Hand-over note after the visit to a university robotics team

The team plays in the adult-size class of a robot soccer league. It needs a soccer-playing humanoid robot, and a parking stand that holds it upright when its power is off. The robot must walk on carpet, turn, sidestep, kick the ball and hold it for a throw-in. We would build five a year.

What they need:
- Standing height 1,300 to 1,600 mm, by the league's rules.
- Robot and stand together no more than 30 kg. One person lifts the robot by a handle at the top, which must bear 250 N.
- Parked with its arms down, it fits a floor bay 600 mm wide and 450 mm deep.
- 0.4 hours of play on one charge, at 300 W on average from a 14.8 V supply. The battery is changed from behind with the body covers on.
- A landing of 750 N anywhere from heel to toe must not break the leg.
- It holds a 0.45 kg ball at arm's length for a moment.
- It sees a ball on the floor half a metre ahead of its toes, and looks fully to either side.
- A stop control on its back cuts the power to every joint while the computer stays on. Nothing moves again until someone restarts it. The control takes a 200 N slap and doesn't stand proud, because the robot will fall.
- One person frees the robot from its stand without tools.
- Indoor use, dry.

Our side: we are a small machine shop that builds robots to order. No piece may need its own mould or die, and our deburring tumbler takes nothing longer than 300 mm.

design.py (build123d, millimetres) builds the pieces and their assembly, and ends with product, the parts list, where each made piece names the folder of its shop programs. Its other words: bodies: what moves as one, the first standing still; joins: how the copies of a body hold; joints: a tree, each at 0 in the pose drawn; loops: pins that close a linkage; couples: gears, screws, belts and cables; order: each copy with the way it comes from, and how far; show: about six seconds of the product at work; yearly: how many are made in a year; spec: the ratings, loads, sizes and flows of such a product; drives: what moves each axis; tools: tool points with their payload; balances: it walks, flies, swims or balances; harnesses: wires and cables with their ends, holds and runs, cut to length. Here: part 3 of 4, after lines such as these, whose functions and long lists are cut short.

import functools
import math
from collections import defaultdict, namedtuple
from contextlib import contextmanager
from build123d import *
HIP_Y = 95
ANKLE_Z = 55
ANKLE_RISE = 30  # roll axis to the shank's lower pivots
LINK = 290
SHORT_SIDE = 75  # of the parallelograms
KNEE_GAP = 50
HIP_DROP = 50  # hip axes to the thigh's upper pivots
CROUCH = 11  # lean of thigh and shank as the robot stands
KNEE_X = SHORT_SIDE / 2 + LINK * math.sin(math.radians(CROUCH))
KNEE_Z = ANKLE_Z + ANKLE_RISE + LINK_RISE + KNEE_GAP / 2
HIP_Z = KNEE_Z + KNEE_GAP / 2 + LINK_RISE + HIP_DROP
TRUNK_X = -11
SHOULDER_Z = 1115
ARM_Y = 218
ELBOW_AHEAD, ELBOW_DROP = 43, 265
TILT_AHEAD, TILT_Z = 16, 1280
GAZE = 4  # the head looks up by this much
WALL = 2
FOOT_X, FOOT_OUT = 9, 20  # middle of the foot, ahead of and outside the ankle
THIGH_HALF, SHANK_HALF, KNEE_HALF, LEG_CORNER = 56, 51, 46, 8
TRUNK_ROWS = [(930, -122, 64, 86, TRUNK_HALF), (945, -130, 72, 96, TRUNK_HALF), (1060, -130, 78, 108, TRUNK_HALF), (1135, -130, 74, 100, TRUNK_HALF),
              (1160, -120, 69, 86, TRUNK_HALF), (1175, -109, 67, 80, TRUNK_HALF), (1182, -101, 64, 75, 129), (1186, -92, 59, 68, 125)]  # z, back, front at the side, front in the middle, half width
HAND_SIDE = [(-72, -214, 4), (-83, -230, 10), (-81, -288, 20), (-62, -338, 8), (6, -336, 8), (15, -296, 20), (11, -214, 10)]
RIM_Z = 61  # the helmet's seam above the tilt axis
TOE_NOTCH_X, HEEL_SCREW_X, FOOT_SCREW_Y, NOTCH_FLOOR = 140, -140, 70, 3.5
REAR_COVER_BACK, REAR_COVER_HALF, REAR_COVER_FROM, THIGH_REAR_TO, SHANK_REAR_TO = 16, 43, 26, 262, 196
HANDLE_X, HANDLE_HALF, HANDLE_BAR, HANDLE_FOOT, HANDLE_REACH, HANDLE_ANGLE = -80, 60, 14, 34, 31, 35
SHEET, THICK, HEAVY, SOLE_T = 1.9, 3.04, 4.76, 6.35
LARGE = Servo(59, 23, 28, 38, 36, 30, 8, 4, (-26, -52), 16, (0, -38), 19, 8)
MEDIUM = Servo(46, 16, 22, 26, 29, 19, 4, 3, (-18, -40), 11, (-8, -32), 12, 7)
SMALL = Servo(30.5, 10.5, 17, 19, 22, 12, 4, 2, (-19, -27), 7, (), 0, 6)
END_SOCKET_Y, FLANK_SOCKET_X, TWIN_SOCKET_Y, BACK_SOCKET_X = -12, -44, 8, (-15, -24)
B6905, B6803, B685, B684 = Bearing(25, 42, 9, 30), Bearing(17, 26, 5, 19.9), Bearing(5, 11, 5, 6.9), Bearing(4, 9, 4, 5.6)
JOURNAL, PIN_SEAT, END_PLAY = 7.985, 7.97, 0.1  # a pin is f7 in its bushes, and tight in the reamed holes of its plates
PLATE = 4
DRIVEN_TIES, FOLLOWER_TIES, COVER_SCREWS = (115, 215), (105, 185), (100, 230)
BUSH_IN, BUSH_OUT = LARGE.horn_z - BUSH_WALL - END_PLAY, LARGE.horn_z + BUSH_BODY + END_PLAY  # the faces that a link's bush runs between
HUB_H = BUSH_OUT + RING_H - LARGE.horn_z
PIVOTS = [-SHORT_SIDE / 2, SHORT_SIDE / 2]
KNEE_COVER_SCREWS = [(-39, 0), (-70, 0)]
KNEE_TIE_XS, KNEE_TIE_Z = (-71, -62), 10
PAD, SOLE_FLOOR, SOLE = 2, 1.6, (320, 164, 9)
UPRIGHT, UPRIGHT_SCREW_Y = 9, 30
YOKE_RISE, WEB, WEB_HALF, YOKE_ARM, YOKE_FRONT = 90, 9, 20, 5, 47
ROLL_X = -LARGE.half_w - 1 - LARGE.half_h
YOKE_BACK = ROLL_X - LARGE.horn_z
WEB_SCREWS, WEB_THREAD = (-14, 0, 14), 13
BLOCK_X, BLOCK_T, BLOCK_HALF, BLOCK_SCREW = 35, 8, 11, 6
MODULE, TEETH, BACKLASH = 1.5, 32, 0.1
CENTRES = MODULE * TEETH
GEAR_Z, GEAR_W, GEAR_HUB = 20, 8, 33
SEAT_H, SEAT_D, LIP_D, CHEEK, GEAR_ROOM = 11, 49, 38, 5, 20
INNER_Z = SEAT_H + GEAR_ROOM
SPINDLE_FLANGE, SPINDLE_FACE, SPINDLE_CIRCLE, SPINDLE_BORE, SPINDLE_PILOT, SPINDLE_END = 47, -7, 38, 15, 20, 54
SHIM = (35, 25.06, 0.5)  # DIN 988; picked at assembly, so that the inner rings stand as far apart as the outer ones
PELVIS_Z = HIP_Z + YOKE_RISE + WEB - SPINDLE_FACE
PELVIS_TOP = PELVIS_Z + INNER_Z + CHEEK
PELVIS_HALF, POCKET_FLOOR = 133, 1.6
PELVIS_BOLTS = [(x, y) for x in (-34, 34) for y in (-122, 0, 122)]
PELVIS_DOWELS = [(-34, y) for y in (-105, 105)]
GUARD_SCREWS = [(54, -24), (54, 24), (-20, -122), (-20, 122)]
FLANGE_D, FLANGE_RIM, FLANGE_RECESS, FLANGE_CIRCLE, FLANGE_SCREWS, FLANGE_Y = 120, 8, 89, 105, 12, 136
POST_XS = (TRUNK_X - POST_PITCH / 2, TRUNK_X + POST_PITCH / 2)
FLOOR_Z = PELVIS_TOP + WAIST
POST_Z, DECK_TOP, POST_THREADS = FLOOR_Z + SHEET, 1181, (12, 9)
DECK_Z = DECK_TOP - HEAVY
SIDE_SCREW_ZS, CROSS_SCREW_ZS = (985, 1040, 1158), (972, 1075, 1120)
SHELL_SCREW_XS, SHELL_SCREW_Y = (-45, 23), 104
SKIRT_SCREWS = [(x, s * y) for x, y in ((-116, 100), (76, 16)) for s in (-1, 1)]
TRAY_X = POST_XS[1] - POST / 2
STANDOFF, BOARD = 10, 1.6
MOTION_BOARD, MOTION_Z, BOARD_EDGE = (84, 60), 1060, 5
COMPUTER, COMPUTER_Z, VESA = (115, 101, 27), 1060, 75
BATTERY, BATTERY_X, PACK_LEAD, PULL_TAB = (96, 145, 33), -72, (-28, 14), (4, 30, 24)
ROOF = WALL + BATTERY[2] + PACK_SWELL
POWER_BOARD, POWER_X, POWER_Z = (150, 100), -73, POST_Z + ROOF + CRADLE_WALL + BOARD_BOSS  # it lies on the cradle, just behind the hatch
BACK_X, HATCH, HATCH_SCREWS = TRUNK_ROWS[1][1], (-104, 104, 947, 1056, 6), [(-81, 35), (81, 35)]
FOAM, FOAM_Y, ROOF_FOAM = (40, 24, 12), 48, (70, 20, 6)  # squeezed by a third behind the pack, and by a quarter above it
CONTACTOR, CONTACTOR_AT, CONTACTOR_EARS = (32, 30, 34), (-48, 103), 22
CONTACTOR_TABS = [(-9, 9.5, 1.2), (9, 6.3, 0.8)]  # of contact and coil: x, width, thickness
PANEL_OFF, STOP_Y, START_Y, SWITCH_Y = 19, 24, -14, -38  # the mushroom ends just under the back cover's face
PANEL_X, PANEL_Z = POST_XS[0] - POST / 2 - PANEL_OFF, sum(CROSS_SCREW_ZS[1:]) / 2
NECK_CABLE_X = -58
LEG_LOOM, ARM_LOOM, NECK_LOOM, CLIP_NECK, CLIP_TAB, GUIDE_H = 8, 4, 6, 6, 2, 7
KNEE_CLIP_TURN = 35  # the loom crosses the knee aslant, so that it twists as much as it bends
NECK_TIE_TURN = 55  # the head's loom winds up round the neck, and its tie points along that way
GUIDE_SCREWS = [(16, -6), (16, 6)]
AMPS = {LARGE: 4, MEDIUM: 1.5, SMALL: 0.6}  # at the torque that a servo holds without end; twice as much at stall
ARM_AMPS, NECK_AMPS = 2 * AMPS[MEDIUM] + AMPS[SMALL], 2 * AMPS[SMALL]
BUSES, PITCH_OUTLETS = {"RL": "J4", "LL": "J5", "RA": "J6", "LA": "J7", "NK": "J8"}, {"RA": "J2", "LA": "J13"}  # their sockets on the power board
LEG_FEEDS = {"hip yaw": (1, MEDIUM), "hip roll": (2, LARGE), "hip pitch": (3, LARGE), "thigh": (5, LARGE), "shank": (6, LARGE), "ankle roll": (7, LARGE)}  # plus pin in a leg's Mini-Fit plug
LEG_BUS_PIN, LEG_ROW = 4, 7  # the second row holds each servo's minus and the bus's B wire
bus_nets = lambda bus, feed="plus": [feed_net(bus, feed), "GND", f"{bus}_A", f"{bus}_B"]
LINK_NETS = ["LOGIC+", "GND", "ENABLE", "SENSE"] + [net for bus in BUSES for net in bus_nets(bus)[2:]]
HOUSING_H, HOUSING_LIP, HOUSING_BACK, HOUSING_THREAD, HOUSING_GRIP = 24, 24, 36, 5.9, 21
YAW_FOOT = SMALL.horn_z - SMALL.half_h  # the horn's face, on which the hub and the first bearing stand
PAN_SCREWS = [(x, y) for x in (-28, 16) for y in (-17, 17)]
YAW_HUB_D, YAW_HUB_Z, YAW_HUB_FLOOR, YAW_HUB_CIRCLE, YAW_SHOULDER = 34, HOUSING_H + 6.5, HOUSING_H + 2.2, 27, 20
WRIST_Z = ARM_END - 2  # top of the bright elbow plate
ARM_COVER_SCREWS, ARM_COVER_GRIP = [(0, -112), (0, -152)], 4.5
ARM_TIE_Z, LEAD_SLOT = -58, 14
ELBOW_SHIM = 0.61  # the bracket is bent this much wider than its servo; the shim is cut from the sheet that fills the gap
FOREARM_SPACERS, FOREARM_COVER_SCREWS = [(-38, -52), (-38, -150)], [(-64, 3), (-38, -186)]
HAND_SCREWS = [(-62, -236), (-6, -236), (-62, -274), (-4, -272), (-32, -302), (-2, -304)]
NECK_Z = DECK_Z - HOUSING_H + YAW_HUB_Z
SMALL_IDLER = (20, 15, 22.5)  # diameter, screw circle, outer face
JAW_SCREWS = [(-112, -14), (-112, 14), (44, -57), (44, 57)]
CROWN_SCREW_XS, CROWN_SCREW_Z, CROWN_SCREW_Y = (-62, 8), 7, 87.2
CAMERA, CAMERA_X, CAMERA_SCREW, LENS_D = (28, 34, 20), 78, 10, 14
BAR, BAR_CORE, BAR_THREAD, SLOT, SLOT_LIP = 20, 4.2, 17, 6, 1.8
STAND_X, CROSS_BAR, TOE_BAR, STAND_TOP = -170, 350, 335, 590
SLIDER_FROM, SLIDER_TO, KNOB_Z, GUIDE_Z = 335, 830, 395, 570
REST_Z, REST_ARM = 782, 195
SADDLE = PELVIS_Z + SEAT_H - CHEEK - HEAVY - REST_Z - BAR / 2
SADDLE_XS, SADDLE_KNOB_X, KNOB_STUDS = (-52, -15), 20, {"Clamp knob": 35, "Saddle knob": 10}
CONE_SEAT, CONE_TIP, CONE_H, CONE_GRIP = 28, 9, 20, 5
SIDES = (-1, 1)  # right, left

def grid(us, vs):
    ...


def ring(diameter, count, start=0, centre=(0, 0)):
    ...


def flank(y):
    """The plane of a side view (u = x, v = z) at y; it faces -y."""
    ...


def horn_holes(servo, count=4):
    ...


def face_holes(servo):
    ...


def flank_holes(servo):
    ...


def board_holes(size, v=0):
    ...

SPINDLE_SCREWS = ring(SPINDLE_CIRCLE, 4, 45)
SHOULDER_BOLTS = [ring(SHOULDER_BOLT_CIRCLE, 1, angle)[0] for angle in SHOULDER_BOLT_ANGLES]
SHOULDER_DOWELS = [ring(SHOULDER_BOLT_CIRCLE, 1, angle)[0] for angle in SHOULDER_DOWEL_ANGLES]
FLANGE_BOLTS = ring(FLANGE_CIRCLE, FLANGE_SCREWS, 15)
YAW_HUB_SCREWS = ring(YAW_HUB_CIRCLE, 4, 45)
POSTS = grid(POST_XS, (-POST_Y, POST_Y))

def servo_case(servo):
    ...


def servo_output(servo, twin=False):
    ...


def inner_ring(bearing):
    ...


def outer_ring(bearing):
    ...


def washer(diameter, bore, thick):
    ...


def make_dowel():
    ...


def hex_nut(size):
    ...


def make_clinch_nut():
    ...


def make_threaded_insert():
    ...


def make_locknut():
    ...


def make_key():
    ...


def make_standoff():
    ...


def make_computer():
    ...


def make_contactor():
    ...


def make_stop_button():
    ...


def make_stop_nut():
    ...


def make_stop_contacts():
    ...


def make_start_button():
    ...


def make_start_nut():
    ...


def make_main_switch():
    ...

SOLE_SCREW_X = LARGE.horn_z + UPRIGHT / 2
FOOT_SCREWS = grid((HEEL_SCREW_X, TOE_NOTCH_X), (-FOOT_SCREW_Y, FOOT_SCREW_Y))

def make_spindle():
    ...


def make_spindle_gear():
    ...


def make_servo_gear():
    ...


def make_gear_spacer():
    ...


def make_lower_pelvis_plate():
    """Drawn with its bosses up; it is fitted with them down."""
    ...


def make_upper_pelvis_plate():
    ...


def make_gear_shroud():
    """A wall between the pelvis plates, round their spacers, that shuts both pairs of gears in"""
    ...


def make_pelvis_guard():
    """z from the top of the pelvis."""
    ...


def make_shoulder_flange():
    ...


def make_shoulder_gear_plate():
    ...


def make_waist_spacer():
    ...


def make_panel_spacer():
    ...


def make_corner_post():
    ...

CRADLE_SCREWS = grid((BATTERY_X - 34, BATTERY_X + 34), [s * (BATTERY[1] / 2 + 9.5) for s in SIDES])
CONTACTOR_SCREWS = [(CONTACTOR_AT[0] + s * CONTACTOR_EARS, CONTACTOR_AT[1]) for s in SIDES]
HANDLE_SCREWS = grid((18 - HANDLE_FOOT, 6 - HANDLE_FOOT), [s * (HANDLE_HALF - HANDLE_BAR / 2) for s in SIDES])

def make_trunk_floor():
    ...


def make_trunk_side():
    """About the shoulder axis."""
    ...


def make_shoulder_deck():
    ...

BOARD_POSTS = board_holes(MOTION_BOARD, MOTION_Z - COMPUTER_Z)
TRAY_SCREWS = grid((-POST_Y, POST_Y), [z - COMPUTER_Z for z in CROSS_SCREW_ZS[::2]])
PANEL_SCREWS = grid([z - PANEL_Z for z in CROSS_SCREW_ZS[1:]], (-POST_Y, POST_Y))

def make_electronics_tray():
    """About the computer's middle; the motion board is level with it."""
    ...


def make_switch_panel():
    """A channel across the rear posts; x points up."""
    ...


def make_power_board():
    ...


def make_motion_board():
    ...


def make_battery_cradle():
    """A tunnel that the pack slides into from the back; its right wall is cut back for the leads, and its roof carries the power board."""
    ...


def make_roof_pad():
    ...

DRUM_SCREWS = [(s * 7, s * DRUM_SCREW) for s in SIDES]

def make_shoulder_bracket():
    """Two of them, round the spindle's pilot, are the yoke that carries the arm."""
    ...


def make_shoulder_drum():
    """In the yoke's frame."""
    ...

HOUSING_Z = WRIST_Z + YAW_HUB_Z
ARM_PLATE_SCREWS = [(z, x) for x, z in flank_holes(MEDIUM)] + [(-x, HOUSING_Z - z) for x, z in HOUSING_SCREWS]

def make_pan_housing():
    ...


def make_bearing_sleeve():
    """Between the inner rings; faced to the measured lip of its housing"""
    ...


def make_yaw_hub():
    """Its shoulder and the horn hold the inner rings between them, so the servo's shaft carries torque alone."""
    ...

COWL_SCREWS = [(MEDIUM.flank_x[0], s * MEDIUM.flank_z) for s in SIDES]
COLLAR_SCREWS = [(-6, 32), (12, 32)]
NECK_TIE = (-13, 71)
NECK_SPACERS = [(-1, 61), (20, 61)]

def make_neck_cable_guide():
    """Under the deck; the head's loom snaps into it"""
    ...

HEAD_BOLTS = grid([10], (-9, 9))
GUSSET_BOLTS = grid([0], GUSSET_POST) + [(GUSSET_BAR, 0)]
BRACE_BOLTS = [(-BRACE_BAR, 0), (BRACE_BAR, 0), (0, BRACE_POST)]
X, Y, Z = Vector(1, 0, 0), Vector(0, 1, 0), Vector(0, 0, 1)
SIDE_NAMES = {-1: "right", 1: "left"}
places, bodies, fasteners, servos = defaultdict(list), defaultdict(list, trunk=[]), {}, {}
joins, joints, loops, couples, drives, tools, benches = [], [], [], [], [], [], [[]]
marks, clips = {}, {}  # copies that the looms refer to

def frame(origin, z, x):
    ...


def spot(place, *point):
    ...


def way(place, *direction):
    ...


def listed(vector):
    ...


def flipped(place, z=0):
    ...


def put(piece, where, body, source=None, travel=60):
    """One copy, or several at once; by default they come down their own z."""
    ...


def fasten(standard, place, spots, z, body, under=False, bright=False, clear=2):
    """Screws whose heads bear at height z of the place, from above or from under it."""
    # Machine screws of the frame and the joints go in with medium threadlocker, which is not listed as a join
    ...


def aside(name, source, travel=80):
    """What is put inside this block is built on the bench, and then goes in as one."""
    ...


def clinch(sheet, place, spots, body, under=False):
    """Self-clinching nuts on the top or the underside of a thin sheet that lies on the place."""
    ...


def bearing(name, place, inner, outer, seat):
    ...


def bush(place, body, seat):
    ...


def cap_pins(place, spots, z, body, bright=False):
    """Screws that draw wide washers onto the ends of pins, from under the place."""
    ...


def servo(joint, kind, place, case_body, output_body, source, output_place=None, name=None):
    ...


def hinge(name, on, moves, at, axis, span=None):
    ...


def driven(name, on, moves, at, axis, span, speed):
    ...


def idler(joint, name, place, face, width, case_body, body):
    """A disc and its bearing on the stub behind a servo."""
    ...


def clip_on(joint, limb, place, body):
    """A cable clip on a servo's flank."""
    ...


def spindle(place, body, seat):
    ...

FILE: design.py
def spindle_drive(joint, place, toward, body, seat, wheel):
    """The inner bearing, the servo and its gear, on the plate that carries them."""
    axis, meshed = way(place, 0, 0, 1), place * Pos(CENTRES, 0, 0) * Rot(0, 0, 180 / TEETH)
    middle = INNER_Z + CHEEK + MEDIUM.half_h
    case = frame(spot(meshed, 0, 0, middle), -axis, -toward)
    bearing("Spindle bearing", place * Pos(0, 0, INNER_Z + SEAT_H - B6905.width), body, "trunk", seat)
    servo(joint, MEDIUM, case, "trunk", joint + " pinion", axis, flipped(meshed, middle))
    fasten("ISO7380 M3x10", case, face_holes(MEDIUM), MEDIUM.half_h + CHEEK, "trunk")
    pinion = put("Servo gear", meshed, joint + " pinion", -axis)
    fasten("ISO7380 M3x14", meshed, horn_holes(MEDIUM), GEAR_Z, joint + " pinion", under=True)
    hinge(joint + " pinion", "trunk", joint + " pinion", meshed.position, axis)
    return {"follows": joint + " pinion", "drive": joint, "between": [pinion, wheel]}


def build_pelvis():
    hips = {s: frame((0, s * HIP_Y, PELVIS_Z), Z, Y * -s) for s in SIDES}
    base = Pos(0, 0, PELVIS_Z)
    marks["pelvis"] = put("Lower pelvis plate", flipped(base, SEAT_H), "trunk")
    wheels = {s: spindle(hips[s], f"{SIDE_NAMES[s]} hip yoke", marks["pelvis"]) for s in SIDES}
    put("Gear spacer", [base * Pos(x, y, SEAT_H) for x, y in PELVIS_BOLTS], "trunk")
    dowels = put("Dowel", [base * Pos(x, y, SEAT_H - CHEEK) for x, y in PELVIS_DOWELS], "trunk")
    joins.extend([dowel, marks["pelvis"], "press"] for dowel in dowels)
    put("Gear shroud", base * Pos(0, 0, SEAT_H), "trunk")
    with aside("pelvis top", Z):
        plate = put("Upper pelvis plate", base * Pos(0, 0, INNER_Z), "trunk")
        for s, side in SIDE_NAMES.items():
            couples.append({**spindle_drive(f"{side} hip yaw", hips[s], X, f"{side} hip yoke", plate, wheels[s]), "ratio": -1})
    fasten("ISO7380 M4x30", base, PELVIS_BOLTS, SEAT_H - CHEEK, "trunk", under=True)
    for s, side in SIDE_NAMES.items():
        yoke = f"{side} hip yoke"
        put("Locknut", hips[s] * Pos(0, 0, INNER_Z + SEAT_H), yoke)
        driven(f"{side} hip yaw", "trunk", yoke, hips[s].position, Z, (-45, 45), 150)


def across(centre, e, y, along=X):
    """A frame at y to the side e of a leg's middle plane, with z outward."""
    return frame(centre + Y * (e * y), Y * e, along)


def upright(centre, e, y):
    """The same with z inward and y up."""
    return frame(centre + Y * (e * y), Y * -e, X * e)


def leg_points(s):
    return Vector(0, s * HIP_Y, HIP_Z), Vector(KNEE_X, s * HIP_Y, KNEE_Z), Vector(0, s * HIP_Y, ANKLE_Z)


def link_way(up):
    """From the knee along the thigh (1) or the shank (-1)."""
    return Vector(-math.sin(math.radians(CROUCH)), 0, up * math.cos(math.radians(CROUCH)))


def build_ankle(side, ankle):
    body, case = f"{side} ankle", frame(ankle, X, -Z)
    servo(f"{side} ankle roll", LARGE, case, body, f"{side} foot", Z)
    pins = [ankle + Vector(x, 0, ANKLE_RISE) for x in PIVOTS]
    for e in SIDES:
        cheek = upright(ankle, e, LARGE.half_h + PLATE)
        seat = put("Ankle cheek", cheek, body, Y * e)
        fasten("ISO7380 M4x16", cheek, [(z, -x) for x, z in flank_holes(LARGE)], 0, body, under=True)
        if e < 0:
            pressed = put("Link pin", [across(p, 1, 0) for p in pins], body)
        joins.extend([name, seat, "press"] for name in pressed)
        put("Spacer ring", [across(p, e, LARGE.half_h + PLATE) for p in pins], body)


def build_knee(side, knee):
    body = f"{side} knee"
    pins = [knee + Vector(-SHORT_SIDE, 0, up * KNEE_GAP / 2) for up in SIDES]
    for e in SIDES:
        plate = flipped(across(knee, e, LARGE.half_h + PLATE))
        seat = marks[body, e] = put("Knee plate", plate, body, Y * e)
        if e < 0:
            for up, limb in ((1, "thigh"), (-1, "shank")):
                servo(f"{side} {limb}", LARGE, across(knee + Z * (up * KNEE_GAP / 2), -up, 0), body, f"{side} {limb}", Y)
            pressed = put("Link pin", [across(p, 1, 0) for p in pins], body)
        joins.extend([name, seat, "press"] for name in pressed)
        fasten("ISO7380 M4x10", plate, [(x, y + up * KNEE_GAP / 2) for up in SIDES for x, y in face_holes(LARGE)], 0, body, under=True)
        put("Spacer ring", [across(p, e, LARGE.half_h + PLATE) for p in pins], body)


def build_parallelogram(side, limb, up, knee, ankle):
    along, outside = link_way(up), LARGE.horn_z + PLATE
    front = knee + Z * (up * KNEE_GAP / 2)
    rear = front - X * SHORT_SIDE
    link, follower, near, far = f"{side} {limb}", f"{side} {limb} follower", f"{side} knee", f"{side} hip block" if up > 0 else f"{side} ankle"
    for e in SIDES:
        first, second = flipped(across(front, e, outside, along)), flipped(across(rear, e, outside, along))
        for piece, place, body, ends in (("Driven link", first, link, [LINK]), ("Follower link", second, follower, [0, LINK])):
            with aside(f"{body} {SIDE_NAMES[e]} link", Y * e, 30):
                plate = marks[body, e] = put(piece, place, body)
                for x in ends:
                    bush(place * Pos(x, 0, PLATE), body, plate)
        if e < 0:
            put("Cross tie", [first * Pos(x, 0, PLATE) for x in DRIVEN_TIES], link)
            put("Rear tie", [second * Pos(x, 0, PLATE) * Rot(0, 0, 90) for x in FOLLOWER_TIES], follower)
            if up > 0:
                marks[far] = put("Hip pin", [across(p + along * LINK, 1, 0) for p in (front, rear)], far)
            else:
                with aside(far, Y):
                    build_ankle(side, ankle)
        fasten("ISO7380 M4x10", first, horn_holes(LARGE) + grid(DRIVEN_TIES, [0]), 0, link, under=True)
        fasten("ISO7380 M4x10", second, grid(FOLLOWER_TIES, [0]), 0, follower, under=True)
        cap_pins(second, [(0, 0)], outside - BUSH_OUT, near)
        for place in (first, second) if up < 0 else ():
            cap_pins(place, [(LINK, 0)], outside - BUSH_OUT, far)
    places["Large servo output"][int(servos[link][2][1].rpartition("-")[2]) - 1] = across(front, 1, 0, along)  # the horns turn with their links


def build_hip(side, s, hip):
    gimbal, yoke = f"{side} hip gimbal", f"{side} hip yoke"
    roll, block = hip + X * ROLL_X, frame(hip + X * BLOCK_X, X, Y)
    for e in SIDES:
        cheek = upright(hip, e, LARGE.half_h + PLATE)
        marks[gimbal, e] = put("Hip cheek" if e > 0 else "Mirrored hip cheek", cheek, gimbal, Y * e)
        if e < 0:
            servo(f"{side} hip pitch", LARGE, frame(hip, -Y, -Z), gimbal, f"{side} hip block", Y)
            servo(f"{side} hip roll", LARGE, frame(roll, X * s, -Z), gimbal, yoke, Y, frame(roll, -X, -Z), "Roll servo")
            clip_on(f"{side} hip pitch", "Leg", frame(hip + Vector(LARGE.half_w, s * LARGE.flank_z, 0), X, Y * -s), gimbal)
            with aside(f"{side} hip idler", Y):
                marks[gimbal] = put("Idler block", block, gimbal)
                joins.append([put("Idler pin", block, gimbal), marks[gimbal], "press"])
        short = [(y, -x) for x, y in face_holes(LARGE)] + [(e * (BLOCK_X + BLOCK_T / 2), k * BLOCK_SCREW) for k in SIDES]
        fasten("ISO7380 M4x10", cheek, short, 0, gimbal, under=True)
        fasten("ISO7380 M4x16", cheek, [(e * (ROLL_X + z), -x) for x, z in flank_holes(LARGE)], 0, gimbal, under=True)
    rear, front = frame(hip + X * (YOKE_BACK - YOKE_ARM), X, Y), frame(hip + X * (YOKE_FRONT + YOKE_ARM), -X, -Y)
    put("Yoke rear arm", rear, yoke, -X)
    fasten("ISO7380 M4x12", rear, horn_holes(LARGE, 8), 0, yoke, under=True)
    with aside(f"{side} yoke front", X):
        bush(front * Pos(0, 0, YOKE_ARM), yoke, put("Yoke front arm", front, yoke))
    cap_pins(front, [(0, 0)], -END_PLAY, gimbal, bright=True)
    for e in SIDES:
        put("Hip hub", across(hip, e, LARGE.horn_z), f"{side} hip block")
    return rear, front


def build_foot(side, s, ankle):
    foot, sole = f"{side} foot", Pos(FOOT_X, s * (HIP_Y + FOOT_OUT), 0)
    for e in SIDES:
        place = frame(ankle + X * (e * (LARGE.horn_z + UPRIGHT)), X * -e, Y * -e)
        put("Foot upright", place, foot, X * e)
        fasten("ISO7380 M4x16", place, horn_holes(LARGE), 0, foot, under=True, bright=True)
    with aside(f"{side} sole", -Z):
        marks[foot] = put("Sole plate", sole * Pos(0, 0, PAD), foot)
        put(f"{side.title()} foot cover", sole, foot)
        fasten("ISO7380 M3x8", sole, FOOT_SCREWS, PAD + SOLE_T + NOTCH_FLOOR, foot)
    fasten("ISO10642 M5x16", Pos(0, s * HIP_Y, 0), grid((-SOLE_SCREW_X, SOLE_SCREW_X), (-UPRIGHT_SCREW_Y, UPRIGHT_SCREW_Y)), PAD, foot, under=True)
    joins.append([put("Sole pad", sole, foot, -Z), marks[foot], "glue"])


def cover_leg(side, s, knee):
    clip_on(f"{side} thigh", "Leg", Pos(knee + Vector(0, -s * LARGE.flank_z, KNEE_GAP / 2 + LARGE.half_w)) * Rot(0, 0, 180 - s * KNEE_CLIP_TURN), f"{side} knee")
    put("Knee cover", Pos(knee), f"{side} knee", X, 140)
    for e in SIDES:
        fasten("ISO7380 M3x18", across(knee, e, KNEE_HALF), KNEE_COVER_SCREWS, 0, f"{side} knee")
    for up, limb in ((-1, "shank"), (1, "thigh")):
        along, front = link_way(up), knee + Z * (up * KNEE_GAP / 2)
        place = Pos(front) * Rot(0, -up * CROUCH, 0)
        ahead = way(place, 1, 0, 0)
        rear = front - X * SHORT_SIDE
        put(f"{limb.title()} rear cover", frame(rear, along, ahead), f"{side} {limb} follower", -ahead)
        fasten("ISO7380 M3x18", frame(rear, -ahead, along), grid(FOLLOWER_TIES, [0]), REAR_COVER_BACK, f"{side} {limb} follower")
        put(f"{limb.title()} cover", place, f"{side} {limb}", X, 170)
        for e in SIDES:
            fasten("ISO7380 M3x8", across(front, e, LARGE.horn_z + PLATE, along), grid(COVER_SCREWS, [0]), 4, f"{side} {limb}")

def build_leg(s, side):
    hip, knee, ankle = leg_points(s)
    block, web = f"{side} hip block", Pos(hip + Z * YOKE_RISE)
    put("Yoke web", web, f"{side} hip yoke", -Z)
    fasten("ISO7380 M4x14", web, SPINDLE_SCREWS, 0, f"{side} hip yoke", under=True)
    with aside(f"{side} leg", -Z):
        build_knee(side, knee)
        build_parallelogram(side, "shank", -1, knee, ankle)
        build_parallelogram(side, "thigh", 1, knee, ankle)
        for e in SIDES:
            plate = upright(hip, e, LARGE.horn_z + HUB_H + PLATE)
            put("Spacer ring", [across(hip + Vector(x, 0, -HIP_DROP), e, BUSH_OUT) for x in PIVOTS], block)
            seat = put("Hip plate", plate, block, Y * e)
            joins.extend([name, seat, "press"] for name in marks[block])
            cap_pins(plate, grid(PIVOTS, [-HIP_DROP]), 0, block)
            if e < 0:
                with aside(f"{side} hip", Y):
                    arms = build_hip(side, s, hip)
            fasten("ISO7380 M4x16", plate, horn_holes(LARGE), 0, block, under=True)
        build_foot(side, s, ankle)
        cover_leg(side, s, knee)
    for arm in arms:
        fasten("ISO4762 M5x16", arm, grid(WEB_SCREWS, [YOKE_RISE + WEB / 2]), 0, f"{side} hip yoke", under=True)
    top, upper, lower, bottom, back = hip + Vector(PIVOTS[1], 0, -HIP_DROP), knee + Z * (KNEE_GAP / 2), knee - Z * (KNEE_GAP / 2), ankle + Vector(PIVOTS[1], 0, ANKLE_RISE), X * -SHORT_SIDE
    driven(f"{side} hip roll", f"{side} hip yoke", f"{side} hip gimbal", hip, X * s, (-15, 35), 150)
    driven(f"{side} hip pitch", f"{side} hip gimbal", block, hip, -Y, (-20, 70), 150)
    hinge(f"{side} thigh pin", block, f"{side} thigh", top, -Y)
    driven(f"{side} thigh", f"{side} thigh", f"{side} knee", upper, Y, (-20 - CROUCH, 70 - CROUCH), 150)
    hinge(f"{side} thigh follower pin", block, f"{side} thigh follower", top + back, -Y)
    driven(f"{side} shank", f"{side} knee", f"{side} shank", lower, -Y, (CROUCH - 70, CROUCH + 20), 150)
    hinge(f"{side} shank follower pin", f"{side} knee", f"{side} shank follower", lower + back, -Y)
    hinge(f"{side} ankle pin", f"{side} shank", f"{side} ankle", bottom, Y)
    # The ankle rolls fully while the shank leans from 5 back to 40 forward; beyond that the controller allows 10, which keeps the covers apart
    driven(f"{side} ankle roll", f"{side} ankle", f"{side} foot", ankle, X * s, (-25, 25), 150)
    loops.append({"between": [f"{side} thigh follower", f"{side} knee"], "at": listed(upper + back), "axis": listed(Y)})
    loops.append({"between": [f"{side} shank follower", f"{side} ankle"], "at": listed(bottom + back), "axis": listed(Y)})


TRAY = frame((TRAY_X, 0, COMPUTER_Z), -X, -Y)
PC = frame(TRAY.position, X, Y)
PANEL = frame((PANEL_X, 0, PANEL_Z), -X, Z)
STOP, START, SWITCH = (frame((PANEL_X - SHEET, y, PANEL_Z), -X, -Y) for y in (STOP_Y, START_Y, SWITCH_Y))
PACK = Pos(BATTERY_X, 0, POST_Z + WALL)
POWER = frame((POWER_X, 0, POWER_Z), Z, -Y)
HEAD = Pos(TRUNK_X + TILT_AHEAD, 0, TILT_Z) * Rot(0, -GAZE, 0)


def build_shoulder(s, side):
    place, body = frame((TRUNK_X, s * FLANGE_Y, SHOULDER_Z), Y * -s, -Z), f"{side} shoulder"
    wall, yoke = upright(Vector(TRUNK_X, 0, SHOULDER_Z), s, FLANGE_Y - SEAT_H), frame(spot(place, 0, 0, SPINDLE_FACE), Y * s, X)
    with aside(f"{side} trunk side", Y * s, 110):
        put("Trunk side", wall, "trunk")
        flange = put("Shoulder flange", flipped(place, SEAT_H), "trunk")
        fasten("ISO4762 M3x14", flipped(place, SEAT_H), FLANGE_BOLTS, FLANGE_RIM, "trunk")
        put("Nut M3", [place * Pos(x, y, SEAT_H + SHEET) for x, y in FLANGE_BOLTS], "trunk", travel=8)
        wheel = spindle(place, body, flange)
        put("Gear spacer", [place * Pos(x, y, SEAT_H) for x, y in SHOULDER_BOLTS], "trunk")
        dowels = put("Dowel", [place * Pos(x, y, SEAT_H - CHEEK) for x, y in SHOULDER_DOWELS], "trunk")
        joins.extend([dowel, flange, "press"] for dowel in dowels)
        with aside(f"{side} shoulder drive", Y * -s):
            plate = put("Shoulder gear plate", place * Pos(0, 0, INNER_Z), "trunk")
            couples.append({**spindle_drive(f"{side} shoulder pitch", place, -Z, body, plate, wheel), "ratio": -s})
        fasten("ISO7380 M4x30", place, SHOULDER_BOLTS, INNER_Z + CHEEK, "trunk")
        put("Locknut", place * Pos(0, 0, INNER_Z + SEAT_H), body)
        put("Shoulder bracket", [yoke, yoke * Rot(0, 0, 180)], body)
        fasten("ISO7380 M4x8", yoke, SPINDLE_SCREWS, THICK, body)
        put("Shoulder drum", yoke, body, travel=110)
        fasten("ISO7380 M3x6", yoke, DRUM_SCREWS, THICK + 3, body)
    fasten("ISO7380 M4x8", wall, [(x - TRUNK_X, z - SHOULDER_Z) for x, z in grid(POST_XS, SIDE_SCREW_ZS)], 0, "trunk", under=True)
    driven(f"{side} shoulder pitch", "trunk", body, place.position, -Y, (-60, 180), 180)


def yaw_drive(joint, housing, place, fixed, moving):
    """A small servo that turns a hub in two thin bearings."""
    seat = put(housing, place, fixed)
    bearing("Yaw bearing", place * Pos(0, 0, HOUSING_H - B6803.width), moving, fixed, seat)
    put("Bearing sleeve", flipped(place, HOUSING_H - B6803.width), moving, travel=30)
    bearing("Yaw bearing", flipped(place, YAW_FOOT + B6803.width), moving, fixed, seat)
    servo(joint, SMALL, place * Pos(0, 0, -SMALL.half_h), fixed, moving, way(place, 0, 0, -1))
    fasten("ISO4762 M2x25", place, face_holes(SMALL), HOUSING_GRIP, fixed)
    put("Yaw hub", place, moving)
    fasten("ISO4762 M2x25", place, horn_holes(SMALL), YAW_HUB_FLOOR, moving)


def build_trunk():
    put("Pelvis guard", Pos(0, 0, PELVIS_TOP), "trunk", Z, 100)
    fasten("ISO7380 M3x8", Pos(), GUARD_SCREWS, PELVIS_TOP + 3, "trunk")
    put("Waist spacer", [Pos(x, y, PELVIS_TOP) for x, y in POSTS], "trunk")
    with aside("floor", Z):
        floor = put("Trunk floor", Pos(0, 0, FLOOR_Z), "trunk")
        clinch(floor, Pos(0, 0, FLOOR_Z), CRADLE_SCREWS + CONTACTOR_SCREWS, "trunk", under=True)
        clinch(floor, Pos(0, 0, FLOOR_Z), SKIRT_SCREWS, "trunk")
    put("Corner post", [Pos(x, y, POST_Z) for x, y in POSTS], "trunk")
    fasten("ISO4762 M5x65", Pos(), POSTS, PELVIS_TOP - CHEEK, "trunk", under=True)
    with aside("cradle", Z, 240):
        cradle = put("Battery cradle", Pos(BATTERY_X, 0, POST_Z), "trunk")
        inserts = put("Threaded insert", [frame((BACK_X + SHEET, y, POST_Z + z), -X, Y) for y, z in HATCH_SCREWS], "trunk", travel=10)
        joins.extend([insert, cradle, "press"] for insert in inserts)  # knurled and melted in
        joins.append([put("Roof pad", flipped(Pos(BATTERY_X, 0, POST_Z), ROOF), "trunk", -X, 100), cradle, "glue"])
    fasten("ISO7380 M3x6", Pos(), CRADLE_SCREWS, POST_Z + WALL, "trunk")
    put("Power board", POWER, "trunk", travel=200)
    fasten("TAPPING 2.9x9.5", POWER, board_holes(POWER_BOARD), BOARD, "trunk")
    put("Contactor", Pos(*CONTACTOR_AT, POST_Z), "trunk")
    fasten("ISO7380 M3x8", Pos(), CONTACTOR_SCREWS, POST_Z + 3, "trunk")
    with aside("electronics", Z, 240):
        tray = put("Electronics tray", TRAY, "trunk")
        joins.extend([standoff, tray, "press"] for standoff in put("Standoff", [TRAY * Pos(u, v, 0) for u, v in BOARD_POSTS], "trunk", X))  # clinched
        put("Computer", PC, "trunk")
        fasten("ISO7380 M4x8", TRAY, grid(*[(-VESA / 2, VESA / 2)] * 2), SHEET, "trunk")
        put("Motion board", TRAY * Pos(0, MOTION_Z - COMPUTER_Z, STANDOFF), "trunk")
        fasten("ISO7380 M3x6", TRAY, BOARD_POSTS, STANDOFF + BOARD, "trunk")
    fasten("ISO7380 M4x8", TRAY, TRAY_SCREWS, SHEET, "trunk")
    for s, side in SIDE_NAMES.items():
        build_shoulder(s, side)
    put("Panel spacer", [PANEL * Pos(u, v, -PANEL_OFF) for u, v in PANEL_SCREWS], "trunk")
    with aside("switches", -X):
        panel = put("Switch panel", PANEL, "trunk")
        put("Stop button", STOP, "trunk")
        put("Stop button nut", STOP, "trunk", X)
        put("Stop button contacts", STOP, "trunk", X)
        put("Start button", START, "trunk")
        put("Start button nut", START, "trunk", X)
        joins.append([put("Main switch", SWITCH, "trunk"), panel, "snap"])  # by its own spring ears, which are not drawn
    fasten("ISO7380 M4x30", PANEL, PANEL_SCREWS, SHEET, "trunk")
    with aside("deck", Z):
        pan = frame((TRUNK_X, 0, DECK_Z - HOUSING_H), Z, -X)
        yaw_drive("neck pan", "Pan housing", pan, "trunk", "neck")
        put("Shoulder deck", Pos(0, 0, DECK_Z), "trunk")
        fasten("ISO7380 M3x10", pan, PAN_SCREWS, HOUSING_H + HEAVY, "trunk")
        put("Neck cable guide", Pos(NECK_CABLE_X, 0, DECK_Z), "trunk", -Z)
        fasten("ISO7380 M3x8", Pos(NECK_CABLE_X, 0, DECK_Z), GUIDE_SCREWS, -3, "trunk", under=True)
    fasten("ISO7380 M5x12", Pos(), POSTS, DECK_TOP, "trunk")
    handle = Pos(HANDLE_X, 0, DECK_TOP) * Rot(0, 0, 180)
    put("Handle", handle, "trunk", travel=30)
    fasten("ISO7380 M4x10", handle, HANDLE_SCREWS, HEAVY, "trunk")
    driven("neck pan", "trunk", "neck", Vector(TRUNK_X, 0, NECK_Z), Z, (-90, 90), 250)


def arm_frame(s):
    """In it -y points away from the trunk."""
    return Pos(TRUNK_X, s * ARM_Y, SHOULDER_Z) * Rot(0, 0, 90 + 90 * s)


def build_forearm(side, elbow):
    body = f"{side} forearm"
    for e in SIDES:
        plate = across(elbow + Y * (e * (MEDIUM.horn_z + SHEET / 2)), -1, -SHEET / 2)
        with aside(f"{body} {SIDE_NAMES[e]} plate", Y * e):
            clinch(put("Forearm plate", plate, body), plate, FOREARM_COVER_SCREWS, body, under=e < 0)
        if e < 0:
            put("Forearm spacer", [across(elbow + Vector(u, 0, v), 1, -MEDIUM.horn_z) for u, v in FOREARM_SPACERS], body)
            hand = put("Hand", Pos(elbow), body, Y)
        fasten("ISO7380 M3x8", plate, horn_holes(MEDIUM) + FOREARM_SPACERS, SHEET * (e < 0), body, under=e > 0)
        fasten("TAPPING 2.9x9.5", plate, HAND_SCREWS, SHEET * (e < 0), body, under=e > 0, bright=True)
    marks[f"{side} arm loom"] = benches[-1][-1]["put"][0]
    for e, piece in zip(SIDES, ("Forearm cover", "Mirrored forearm cover")):
        put(piece, Pos(elbow), body, Y * e)
        for at, bright in zip(FOREARM_COVER_SCREWS, (True, False)):
            fasten("ISO7380 M3x8", across(elbow, -1, 0), [at], -e * (MEDIUM.horn_z + SHEET + 3), body, under=e > 0, bright=bright)
    tools.append({"on": hand, "at": listed(elbow + Vector(-30, 0, HAND_SIDE[3][1])), "payload_kg": 0.45})


def build_arm(s, side):
    shoulder, upper, turning, fore = (f"{side} {name}" for name in ("shoulder", "upper arm", "elbow", "forearm"))
    top = Vector(TRUNK_X, s * ARM_Y, SHOULDER_Z)
    elbow = top + Vector(ELBOW_AHEAD, 0, -ELBOW_DROP)
    roll, bracket, bend_axis = frame(top, X, Z), frame(top + Z * (WRIST_Z - HEAVY), -Z, Y), across(elbow, -1, 0)
    with aside(f"{side} arm", Y * s):
        yaw_drive(f"{side} arm yaw", "Arm yaw housing", frame(top + Z * HOUSING_Z, -Z, -X), upper, turning)
        for e in SIDES:
            plate = across(top + Y * (e * (MEDIUM.half_w + THICK / 2)), -1, -THICK / 2)
            marks[upper, e] = put("Upper arm plate", plate, upper, Y * e)
            if e < 0:
                servo(f"{side} shoulder roll", MEDIUM, roll, upper, shoulder, Y)
            fasten("ISO7380 M3x8", plate, ARM_PLATE_SCREWS, THICK * (e < 0), upper, under=e > 0)
        idler(f"{side} shoulder roll", "Idler", roll, MEDIUM.horn_z, B685.width, upper, shoulder)
        with aside(f"{turning} plate", -Z):
            lined = put("Elbow plate", Pos(bracket.position), turning)
            joins.append([put("Elbow liner", Pos(bracket.position), turning), lined, "glue"])
        put("Elbow bracket", bracket, turning)
        fasten("ISO7380 M3x12", bracket, YAW_HUB_SCREWS, THICK, turning)
        servo(f"{side} elbow", MEDIUM, bend_axis, turning, fore, X)
        fasten("ISO7380 M3x8", bend_axis, face_holes(MEDIUM), MEDIUM.half_h + THICK, turning)
        put("Elbow shim", flipped(bend_axis, -MEDIUM.half_h), turning, -X)
        fasten("ISO7380 M3x10", bend_axis, face_holes(MEDIUM), -MEDIUM.half_h - ELBOW_SHIM - THICK, turning, under=True)
        idler(f"{side} elbow", "Idler", bend_axis, MEDIUM.horn_z, B685.width, turning, fore)
        put("Elbow cowl", Pos(elbow), turning, X)
        fasten("ISO7380 M3x8", Pos(elbow), COWL_SCREWS, -MEDIUM.half_w - 3, turning, under=True)
        build_forearm(side, elbow)
        put("Inner arm cover", arm_frame(s), upper, Y * -s)
        fasten("ISO7380 M3x8", upright(top, -s, MEDIUM.half_w + THICK + ARM_COVER_GRIP), ARM_COVER_SCREWS, 0, upper, under=True, clear=15)
    for e in SIDES:
        fasten("ISO7380 M3x8", roll, horn_holes(MEDIUM), e * (MEDIUM.horn_z + THICK), shoulder, under=e < 0)
    clip_on(f"{side} shoulder pitch", "Arm", frame(spot(servos[f"{side} shoulder pitch"][1], MEDIUM.flank_x[0], -s * MEDIUM.half_w, -MEDIUM.flank_z), -X, Y * -s), "trunk")
    driven(f"{side} shoulder roll", shoulder, upper, top, X * s, (0, 90), 180)
    driven(f"{side} arm yaw", upper, turning, top + Z * WRIST_Z, Z * s, (-90, 90), 200)
    driven(f"{side} elbow", turning, fore, elbow, -Y, (0, 120), 180)


def build_head():
    tilt, horn, web = frame(HEAD.position, -Y, Z), HEAD * frame((0, 0, 0), -Y, Z), HEAD * frame((0, 0, RIM_Z + THICK), -Z, Y)
    neck = frame((TRUNK_X, 0, NECK_Z), Z, -Y)
    put("Neck bracket", neck, "neck")
    put("Neck stay", neck, "neck")
    fasten("ISO7380 M3x8", neck, YAW_HUB_SCREWS, THICK, "neck")
    put("Neck collar", Pos(neck.position), "neck", travel=100)
    fasten("ISO7380 M3x6", across(neck.position, -1, SMALL.half_h + THICK), COLLAR_SCREWS, 3, "neck")
    put("Neck spacer", [across(neck.position + Vector(u, 0, v), 1, -SMALL.half_h) for u, v in NECK_SPACERS], "neck", Z)
    for e in SIDES:
        fasten("ISO7380 M3x10", across(neck.position, -1, 0), NECK_SPACERS, e * (SMALL.half_h + THICK), "neck", under=e < 0)
    servo("neck tilt", SMALL, tilt, "neck", "head", Z, horn)
    fasten("ISO4762 M2x8", tilt, face_holes(SMALL), SMALL.half_h + THICK, "neck")
    idler("neck tilt", "Neck idler", horn, SMALL_IDLER[2], B684.width, "neck", "head")
    with aside("head frame", way(HEAD, 0, 0, 1)):
        put("Head frame", web, "head")
        put("Head idler bracket", web * Pos(0, 0, THICK), "head")
        fasten("ISO7380 M3x10", web, HEAD_BOLTS, 0, "head", under=True)
        put("Nut M3", [web * Pos(u, v, 2 * THICK) for u, v in HEAD_BOLTS], "head", travel=8)
        put("Camera", HEAD * Pos(CAMERA_X, 0, RIM_Z + THICK), "head")
        fasten("ISO7380 M3x8", HEAD, [(CAMERA_X, s * CAMERA_SCREW) for s in SIDES], RIM_Z, "head", under=True)
    fasten("ISO4762 M2x6", horn, horn_holes(SMALL), SMALL.horn_z + THICK, "head")
    marks["trunk looms"] = fasten("ISO4762 M2x6", horn, ring(SMALL_IDLER[1], 4, 45), -SMALL_IDLER[2] - THICK, "head", under=True)[0]
    driven("neck tilt", "neck", "head", HEAD.position, Y, (GAZE - 20, GAZE + 70), 250)


def cover_upper_body():
    for s, side in SIDE_NAMES.items():
        put("Outer arm cover", arm_frame(s), f"{side} upper arm", Y * s)
        fasten("ISO7380 M3x8", upright(arm_frame(s).position, s, MEDIUM.half_w + THICK + ARM_COVER_GRIP), ARM_COVER_SCREWS, 0, f"{side} upper arm", under=True, clear=15)
    put("Chest cover", Pos(), "trunk", X, 100)
    put("Back cover", Pos(), "trunk", -X, 160)
    fasten("ISO7380 M3x10", Pos(), grid(SHELL_SCREW_XS, (-SHELL_SCREW_Y, SHELL_SCREW_Y)), TRUNK_ROWS[-1][0], "trunk")
    fasten("ISO7380 M3x8", Pos(), SKIRT_SCREWS, FLOOR_Z - 3, "trunk", under=True, clear=15)
    marks["pack"] = put("Battery", PACK, "trunk", -X, 130)
    door = frame((BACK_X, 0, POST_Z), X, Y)
    with aside("hatch", -X):
        hatch = put("Battery hatch", door, "trunk")
        joins.extend([pad, hatch, "glue"] for pad in put("Battery pad", [door * Pos(s * FOAM_Y, WALL + BATTERY[2] / 2, SHEET) for s in SIDES], "trunk"))
    fasten("ISO7380 M3x8", door, HATCH_SCREWS, 0, "trunk", under=True)
    put("Lower helmet", HEAD, "head", way(HEAD, -1, 0, 0), 210)
    fasten("TAPPING 2.9x9.5", HEAD, JAW_SCREWS, RIM_Z + THICK, "head")
    put("Upper helmet", HEAD, "head")
    for e in SIDES:
        fasten("TAPPING 2.9x9.5", HEAD * flank(0).location, grid(CROWN_SCREW_XS, [RIM_Z + CROWN_SCREW_Z]), e * CROWN_SCREW_Y, "head", under=e < 0)


def bolt_gussets(corner, up):
    for e in SIDES:
        put("Stand gusset", across(corner + Y * (e * (BAR + THICK) / 2), -up, -THICK / 2), "trunk", Y * e)
    place = across(corner, -up, 0)
    fasten("ISO7380 M5x35", place, GUSSET_BOLTS, BAR / 2 + THICK, "trunk", bright=True)
    put("Nylon insert nut", [flipped(place * Pos(u, v, 0), -BAR / 2 - THICK) for u, v in GUSSET_BOLTS], "trunk", travel=10)


def build_stand():
    foot, head = Vector(STAND_X, 0, BAR / 2), Vector(STAND_X + BAR, 0, REST_Z)
    brace, seat = frame(foot - X * (BAR / 2), -X, -Y), Pos(0, 0, REST_Z + BAR / 2 + SADDLE)
    with aside("stand", -Z, 900):
        put("Stand cross bar", frame(foot - Y * (CROSS_BAR / 2), Y, X), "trunk")
        put("Stand toe bar", frame(foot + X * (BAR / 2), X, -Z), "trunk")
        put("Stand post", Pos(STAND_X, 0, BAR), "trunk")
        bolt_gussets(foot, 1)
        put("Stand brace", brace, "trunk")
        fasten("ISO7380 M5x35", brace, [(0, 0)], THICK, "trunk", bright=True)
        fasten("ISO7380 M5x30", brace, BRACE_BOLTS, -BAR, "trunk", under=True, bright=True)
        put("Nylon insert nut", [brace * Pos(u, v, THICK) for u, v in BRACE_BOLTS], "trunk", travel=10)
        with aside("stand slider", X):
            put("Stand slider", Pos(head.X, 0, SLIDER_FROM), "trunk")
            for z, source in ((KNOB_Z, -Z), (GUIDE_Z, Z)):
                put("Slot nut", frame((STAND_X + BAR / 2 + SLOT_LIP, 0, z), -X, Z), "trunk", source, 280)
            put("Stand arm", frame(head + X * (BAR / 2), X, -Z), "trunk")
            fasten("ISO7380 M5x35", frame(head, -X, Y), [(0, 0)], BAR / 2, "trunk", bright=True)
            bolt_gussets(head, -1)
            put("Stand saddle", [Pos(x, 0, REST_Z + BAR / 2) for x in SADDLE_XS], "trunk")
            fasten("ISO7380 M5x35", Pos(), grid(SADDLE_XS, [0]), REST_Z - BAR / 2, "trunk", under=True, bright=True)
            put("Saddle plate", seat, "trunk")
            fasten("ISO10642 M5x16", seat, grid(SADDLE_XS, [0]), HEAVY, "trunk")
            put("Saddle cone", seat * Pos(0, 0, HEAVY), "trunk")
            fasten("ISO7380 M3x10", seat, [(0, 0)], HEAVY + CONE_GRIP, "trunk", clear=CONE_H)
        put("Clamp knob", brace * Pos(0, KNOB_Z - BAR / 2, 0), "trunk")
        fasten("ISO7380 M5x25", brace, [(0, GUIDE_Z - BAR / 2)], 0, "trunk", bright=True)
    put("Saddle knob", flipped(seat * Pos(SADDLE_KNOB_X, 0, 0)), "trunk", travel=14)


build_pelvis()
build_trunk()
for s, side in SIDE_NAMES.items():
    build_leg(s, side)
for s, side in SIDE_NAMES.items():
    build_arm(s, side)
build_head()
cover_upper_body()
build_stand()


# Wiring
# BAT+    one 4S pack, 14.8 V, 20 A on average and 35 A on one leg, by an XT90 behind the hatch and two fuses of 20 A in parallel on the power board
# SERVO+  BAT+ through the contactor; each large servo has its own pair of wires and a fuse of 7.5 A, which bears its stall;
#         fuses of 3 A to each hip yaw, each shoulder pitch and the neck, and of 5 A to each arm
# LOGIC+  BAT+ through a fuse of 2 A and the main switch, 1 A: the regulators, and through the stop and start buttons the contactor's coil
#         A relay holds the start; the stop button, or Q1 when the ARM7 no longer drives it, drops both until start is pressed again
# +9V     regulator on the power board, 1.1 A: the computer, whose USB ports give the camera 5 V, 0.2 A, and reach the motion board
# +3V3    regulator on the motion board, 0.25 A: ARM7, gyro and accelerometer, five RS-485 transceivers
# Each servo holds its own driver and encoder, and has no brake; a limb's servos share one bus, a twisted pair that is looped through their plugs
harnesses = []
END, FLANK = 0, 1


def socket(joint, k):
    kind, place, (case, _) = servos[joint]
    if kind is SMALL:
        at, out, row = (BACK_SOCKET_X[k], 0, -kind.half_h), (0, 0, -1), (0, 1, 0)
    elif kind is LARGE and k == FLANK:
        at, out, row = (FLANK_SOCKET_X, kind.half_w, 0), (0, 1, 0), (0, 0, 1)
    else:
        at, out, row = (-kind.back, END_SOCKET_Y if kind is LARGE else SIDES[k] * TWIN_SOCKET_Y, 0), (-1, 0, 0), (0, 0, 1)
    return terminal(case, "JST XH 4" if kind is SMALL else "JST VH 4", place, at, out, row, keyed=f"label {joint}")


def terminal(on, by, place, at, out, row, **more):
    return {"on": on, "by": by, "at": listed(spot(place, *at)), "out": listed(way(place, *out)), "row": listed(way(place, *row)), **more}


def outlet(ref, board="Power board-1"):
    return {"board": board, "ref": ref, "keyed": f"label {ref}"}


def tie(copy, at, along, **more):
    return {"tie": copy, "at": listed(at), "along": listed(along), **more}


def taped(copy, at, along):
    return {"by": "tape", "on": copy, "at": listed(at), "along": listed(along)}


def harness(name, after, ends, holds, runs, covers=(), **conductors):
    paths = [[listed(Vector(p)) if isinstance(p, (tuple, Vector)) else p for p in run] for run in runs]
    paths[:len(covers)] = [{"via": path, "cover": cover} for path, cover in zip(paths, covers)]
    harnesses.append({"name": name.capitalize(), "after": after, "ends": ends, "holds": holds, "runs": paths, **conductors})


def bus_wires(nets, amps):
    cores = zip(nets, ("brown", "black", "black", "grey"), (amps, amps, 0.05, 0.05))
    return [[net, f"up.{pin}", f"down.{pin}", f"AWG22 silicone {colour}", load] for pin, (net, colour, load) in enumerate(cores, 1)]


def servo_lead(name, after, nets, amps, up, down, run, holds=None, cover="twisted"):
    harness(name + " lead", after, {"up": up, "down": down}, holds or {}, [["up", *run, "down"]], [cover], wires=bus_wires(nets, amps))


def leg_wires(bus):
    wires, before = [], (f"board.{LEG_BUS_PIN}", f"board.{LEG_BUS_PIN + LEG_ROW}")
    for joint, (pin, kind) in LEG_FEEDS.items():
        plus, minus, a, b = bus_nets(bus, joint)
        size = "AWG18 silicone" if kind is LARGE else "AWG22 silicone"
        wires += [[plus, f"board.{pin}", f"{joint}.1", size + " brown", AMPS[kind]], [minus, f"board.{pin + LEG_ROW}", f"{joint}.2", size + " black", AMPS[kind]],
                  [a, before[0], f"{joint}.3", "AWG22 silicone black", 0.05], [b, before[1], f"{joint}.4", "AWG22 silicone grey", 0.05]]
        before = (f"{joint}.3", f"{joint}.4")
    return wires


def wire_leg(s, side):
    """One loom, tied into the leg on the bench and plugged into the power board."""
    hip, knee, _ = leg_points(s)
    bus, bench, last = side[0].upper() + "L", marks[f"{side} thigh"], marks["trunk looms"]
    at = lambda origin, x, y, z: origin + Vector(x, s * y, z)
    up, down = link_way(1), link_way(-1)
    thigh = lambda x: at(knee, 0, LARGE.horn_z - 4, KNEE_GAP / 2) + up * x + up.cross(Y) * 10
    shank = lambda x, ahead, y: at(knee, -SHORT_SIDE, -y, -KNEE_GAP / 2) + down * x + down.cross(Y) * ahead
    ends = {"board": {**outlet(BUSES[bus]), "after": last}, "hip yaw": {**socket(f"{side} hip yaw", int(s > 0)), "after": last}}
    for joint, k in (("hip roll", END), ("hip pitch", END), ("thigh", FLANK), ("shank", FLANK), ("ankle roll", END)):
        ends[joint] = {**socket(f"{side} {joint}", k), "after": bench}
    holds = {"tray": tie("Electronics tray-1", (TRAY_X - SHEET - 5.5, s * 69, FLOOR_Z + 45), -Z, after=last),
             "top": tie("Upper pelvis plate-1", (59, s * HIP_Y, PELVIS_TOP + 6), Y * s, after=last),
             "edge": tie(marks["pelvis"], (0, s * (PELVIS_HALF + 5.3), PELVIS_Z + SEAT_H - CHEEK / 2), -X, after=last),
             "cheek": tie(marks[f"{side} hip gimbal", s], at(hip, ROLL_X, LARGE.half_h + PLATE / 2, 63), X.rotate(Axis.Z, -s * 15), after=bench),
             "hip clip": {**clips[f"{side} hip pitch"], "along": listed(-Z), "after": marks[f"{side} hip pitch"]},
             "knee clip": {**clips[f"{side} thigh"], "along": listed((Y * -s).rotate(Axis.Z, -s * KNEE_CLIP_TURN)), "after": bench},
             "knee": tie(marks[f"{side} knee", -s], at(knee, -65.5, 4 - LARGE.half_h, -KNEE_TIE_Z), -Z, after=bench)}
    for name, x in (("thigh high", 192), ("thigh low", 138)):
        holds[name] = tie(marks[f"{side} thigh", s], thigh(x), -up, after=bench)
    for name, x in (("shank high", 126), ("shank low", 164)):
        holds[name] = tie(marks[f"{side} shank follower", -s], shank(x, 7, LARGE.horn_z - 2.8), down, after=bench)
    runs = [["board", 135, (-12, s * 40, POWER_Z + 52), (18, s * 54, POWER_Z + 30), "tray", 115, (30, s * 78, FLOOR_Z), "top", 115, (66, s * 122, PELVIS_TOP + 5), (40, s * 138, PELVIS_TOP - 18),
             "edge", 205, at(hip, -100, 60, 90), "cheek", 150, at(hip, 22, 20, 62), "hip clip", 185, at(hip, 20, 14, -HIP_DROP), "thigh high", 55, "thigh low", 155,
             "knee clip", 122, at(knee, -24, -20, 54), at(knee, -56, -21, 51), at(knee, -65, -22, 25), "knee", 170, shank(95, 18, 27), "shank high", 39, "shank low", 140, shank(195, 18, 27), "ankle roll"],
            ["tray", 110, (30, s * 68, FLOOR_Z), (62, s * 69, PELVIS_TOP + MEDIUM.half_h + 4), "hip yaw"], ["cheek", 75, at(hip, -32, 8, 76), "hip roll"], ["cheek", 70, at(hip, -18, 16, 78), "hip pitch"],
            ["knee clip", 52, at(knee, -32, -14, 62), "thigh"], ["knee", 85, at(knee, -56, -12, -66), "shank"]]
    harness(f"{side} leg loom", servos[f"{side} hip roll"][2][0], ends, holds, runs, ["braid"], wires=leg_wires(bus))


def wire_arm(s, side):
    bus, bench, last, front = side[0].upper() + "A", marks[f"{side} arm loom"], marks["trunk looms"], int(s > 0)
    at = lambda x, y, z: Vector(TRUNK_X + x, s * y, SHOULDER_Z + z)
    pitch, roll, yaw = (f"{side} {joint}" for joint in ("shoulder pitch", "shoulder roll", "arm yaw"))
    nets = bus_nets(bus)
    servo_lead(f"{side} chest", last, bus_nets(bus, "pitch"), AMPS[MEDIUM], outlet(PITCH_OUTLETS[bus]), socket(pitch, front), [125, at(-15, 22, -86), at(8, 42, -116)])
    servo_lead(f"{side} shoulder", bench, nets, ARM_AMPS, {**outlet(BUSES[bus]), "after": last}, socket(roll, front),  # its Micro-Fit plug passes the spindle's bore
               [50, "clip", 262, at(-14, 48, -20), at(0, 72, 0), at(0, 150, 0), at(0, 188, -6), "arm", 65, at(0, 203, -82)],
               {"clip": {**clips[pitch], "along": listed(Z), "after": marks[pitch]}, "arm": tie(marks[f"{side} upper arm", -s], at(0, ARM_Y - MEDIUM.half_w - THICK - 2.2, ARM_TIE_Z), -Z)})
    servo_lead(f"{side} upper arm", bench, nets, AMPS[SMALL] + AMPS[MEDIUM], socket(roll, 1 - front), socket(yaw, 1), [116])
    servo_lead(f"{side} elbow", bench, nets, AMPS[MEDIUM], socket(yaw, 0), socket(f"{side} elbow", 1), [174, at(-4, ARM_Y, -138), at(-26, ARM_Y, -180), at(-27, ARM_Y, WRIST_Z - 2)], cover="braid")


def wire_trunk():
    last, high = marks["trunk looms"], POWER_Z + 30
    pack = terminal("Battery-1", "lead", PACK, (PACK_LEAD[0], -BATTERY[1] / 2, PACK_LEAD[1]), (0, -1, 0), (-1, 0, 0), pitch=6)
    harness("Pack lead", marks["pack"], {"pack": pack, "board": outlet("J1")}, {}, [["pack", 90, "board"]],
            wires=[["GND", "pack.1", "board.1", "AWG10 silicone black", 35], ["PACK+", "pack.2", "board.2", "AWG10 silicone red", 35]])
    relay, tabs = Pos(*CONTACTOR_AT, POST_Z), CONTACTOR[2] + 9
    contact, coil = (terminal("Contactor-1", f"spade {wide}", relay, (x, 0, tabs), (0, 0, 1), (0, 1, 0), pitch=16) for x, wide, _ in CONTACTOR_TABS)
    harness("Contactor lead", last, {"board": {"board": "Power board-1", "ref": "J3"}, "contact": contact}, {}, [["board", 85, "contact"]],
            wires=[[net, f"board.{pin}", f"contact.{pin}", "AWG10 silicone red", 35] for pin, net in enumerate(("SERVO+", "BAT+"), 1)])
    harness("Coil lead", last, {"board": outlet("J10"), "coil": coil}, {}, [["board", 105, (-62, 60, high), "coil"]],
            wires=[[net, f"board.{pin}", f"coil.{pin}", f"AWG24 {colour}", 0.15] for pin, (net, colour) in enumerate((("COIL+", "orange"), ("COIL-", "blue")), 1)])
    ends = {"board": outlet("J9"), "main": terminal("Main switch-1", "spade 4.8", SWITCH, (0, 0, -17.1), (0, 0, -1), (1, 0, 0), pitch=7),
            "stop": terminal("Stop button contacts-1", "spade 2.8", STOP, (0, 0, -34), (0, 0, -1), (0, 1, 0), pitch=13),
            "start": terminal("Start button-1", "solder", START, (0, 0, -23), (0, 0, -1), (1, 0, 0), pitch=5)}
    harness("Switch loom", last, ends, {"fork": {"at": [-36, -12, PANEL_Z - 35], "along": [0, 0, 1]}}, [["board", 60, "fork"], ["fork", 65, "main"], ["fork", 65, "stop"], ["fork", 60, "start"]],
            wires=[["FUSED", "board.1", "main.1", "AWG22 red", 1], ["LOGIC+", "board.2", "main.2", "AWG22 yellow", 1],
                   ["LOGIC+", "board.3", "stop.1", "AWG22 yellow", 0.15], ["ARMED", "board.4", "stop.2", "AWG22 white", 0.15],
                   ["ARMED", "board.5", "start.1", "AWG22 white", 0.15], ["COIL+", "board.6", "start.2", "AWG22 orange", 0.15]])
    jack = terminal("Computer-1", "barrel", PC, (COMPUTER[0] / 2, -30, 11), (1, 0, 0), (0, 1, 0))
    harness("Computer lead", last, {"board": outlet("J11"), "jack": jack}, {"tray": taped("Electronics tray-1", (TRAY_X - SHEET - 2, 20, COMPUTER_Z - 40), Y)},
            [["board", 90, "tray", 115, (TRAY_X - 8, 100, high - 3), "jack"]],
            wires=[["+9V", "board.1", "jack.1", "AWG22 red", 1.1], ["GND", "board.2", "jack.2", "AWG22 black", 1.1]])
    harness("Board link", last, {"power": outlet("J12"), "motion": outlet("J1", "Motion board-1")}, {}, [["power", 85, "motion"]],
            wires=[[net, f"power.{pin}", f"motion.{pin}", "AWG26 " + {1: "red", 2: "black"}.get(pin, "grey"), 0.1] for pin, net in enumerate(LINK_NETS, 1)])
    ports = [terminal("Computer-1", "USB-A", PC, (s * 40, COMPUTER[1] / 2, 11), (0, 1, 0), (1, 0, 0)) for s in SIDES]
    harness("Command lead", last, {"computer": ports[0], "motion": outlet("J2", "Motion board-1")}, {}, [["computer", 125, (45, -10, DECK_Z - 10), "motion"]],
            cables=[{"kind": "USB cable", "d": 3, "from": "computer", "to": "motion", "amps": 0.1}])
    servo_lead("neck", last, bus_nets("NK"), NECK_AMPS, outlet(BUSES["NK"]), socket("neck pan", 1), [125])
    ends = {"up": socket("neck pan", 0), "down": socket("neck tilt", 1), "computer": ports[1],
            "camera": terminal("Camera-1", "lead", HEAD, (CAMERA_X - CAMERA[0] / 2, 0, RIM_Z + THICK + CAMERA[2] / 2), (-1, 0, 0), (0, 1, 0))}
    holds = {"deck": {"by": "Neck cable guide-1", "at": [NECK_CABLE_X, 0, DECK_Z - GUIDE_H / 2], "along": listed(Z)},
             "housing": taped("Pan housing-1", (TRUNK_X + 10, 24, DECK_Z - HOUSING_H / 2), -X),
             "neck": tie("Neck bracket-1", (TRUNK_X - 20, -SMALL.half_h - THICK / 2, NECK_Z + NECK_TIE[1]), Z.rotate(Axis.X, NECK_TIE_TURN))}
    runs = [["deck", 180, (-62, 25, DECK_Z + 50), "neck"], ["up", 134, (-25, 0, SHOULDER_Z - 16), "deck"], ["computer", 75, (32, 38, DECK_Z - 12), "housing", 105, (-42, 18, DECK_Z - 42), "deck"],
            ["neck", 95, (-24, 0, TILT_Z - 12), (-12, 32, TILT_Z - 22), "down"], ["neck", 205, spot(HEAD, -10, -6, 26), spot(HEAD, 28, 0, RIM_Z), "camera"]]
    harness("Head loom", last, ends, holds, runs, ["braid", "twisted"], wires=bus_wires(bus_nets("NK"), AMPS[SMALL]), cables=[{"kind": "USB robot cable", "d": 3, "from": "computer", "to": "camera", "amps": 0.2}])


for s, side in SIDE_NAMES.items():
    wire_leg(s, side)
    wire_arm(s, side)
wire_trunk()


def copies(name, piece):
    return [place * piece for place in places[name]]


if __name__ == "__main__":
    assembly = Compound(children=[
        *copies("Lower pelvis plate", make_lower_pelvis_plate()),  # Lower pelvis plate

        *copies("Spindle bearing inner ring", inner_ring(B6905)),  # Spindle bearing inner ring
        *copies("Spindle bearing outer ring", outer_ring(B6905)),  # Spindle bearing outer ring
        *copies("Spindle", make_spindle()),  # Spindle
        *copies("Key", make_key()),  # Key
        *copies("Spindle gear", make_spindle_gear()),  # Spindle gear
        *copies("Shim ring", washer(*SHIM)),  # Shim ring
        *copies("Gear spacer", make_gear_spacer()),  # Gear spacer
        *copies("Dowel", make_dowel()),  # Dowel
        *copies("Gear shroud", make_gear_shroud()),  # Gear shroud
        *copies("Upper pelvis plate", make_upper_pelvis_plate()),  # Upper pelvis plate
        *copies("Medium servo case", servo_case(MEDIUM)),  # Medium servo case
        *copies("Medium servo output", servo_output(MEDIUM)),  # Medium servo output
        *copies("Servo gear", make_servo_gear()),  # Servo gear
        *copies("Locknut", make_locknut()),  # Locknut
        *copies("Pelvis guard", make_pelvis_guard()),  # Pelvis guard
        *copies("Waist spacer", make_waist_spacer()),  # Waist spacer
        *copies("Trunk floor", make_trunk_floor()),  # Trunk floor
        *copies("Clinch nut", make_clinch_nut()),  # Clinch nut
        *copies("Corner post", make_corner_post()),  # Corner post
        *copies("Battery cradle", make_battery_cradle()),  # Battery cradle
        *copies("Threaded insert", make_threaded_insert()),  # Threaded insert
        *copies("Roof pad", make_roof_pad()),  # Roof pad
        *copies("Contactor", make_contactor()),  # Contactor
        *copies("Electronics tray", make_electronics_tray()),  # Electronics tray
        *copies("Standoff", make_standoff()),  # Standoff
        *copies("Computer", make_computer()),  # Computer
        *copies("Power board", make_power_board()),  # Power board
        *copies("Motion board", make_motion_board()),  # Motion board
        *copies("Trunk side", make_trunk_side()),  # Trunk side
        *copies("Shoulder flange", make_shoulder_flange()),  # Shoulder flange
        *copies("Nut M3", hex_nut(3)),  # Nut M3
        *copies("Shoulder gear plate", make_shoulder_gear_plate()),  # Shoulder gear plate
        *copies("Shoulder bracket", make_shoulder_bracket()),  # Shoulder bracket
        *copies("Shoulder drum", make_shoulder_drum()),  # Shoulder drum
        *copies("Panel spacer", make_panel_spacer()),  # Panel spacer
        *copies("Switch panel", make_switch_panel()),  # Switch panel
        *copies("Stop button", make_stop_button()),  # Stop button
        *copies("Stop button nut", make_stop_nut()),  # Stop button nut
        *copies("Stop button contacts", make_stop_contacts()),  # Stop button contacts
        *copies("Start button", make_start_button()),  # Start button
        *copies("Start button nut", make_start_nut()),  # Start button nut
        *copies("Main switch", make_main_switch()),  # Main switch
        *copies("Pan housing", make_pan_housing()),  # Pan housing
        *copies("Yaw bearing inner ring", inner_ring(B6803)),  # Yaw bearing inner ring
        *copies("Yaw bearing outer ring", outer_ring(B6803)),  # Yaw bearing outer ring
        *copies("Bearing sleeve", make_bearing_sleeve()),  # Bearing sleeve
        *copies("Small servo case", servo_case(SMALL)),  # Small servo case
        *copies("Small servo output", servo_output(SMALL)),  # Small servo output
        *copies("Yaw hub", make_yaw_hub()),  # Yaw hub
        *copies("Shoulder deck", make_shoulder_deck()),  # Shoulder deck
        *copies("Neck cable guide", make_neck_cable_guide()),  # Neck cable guide
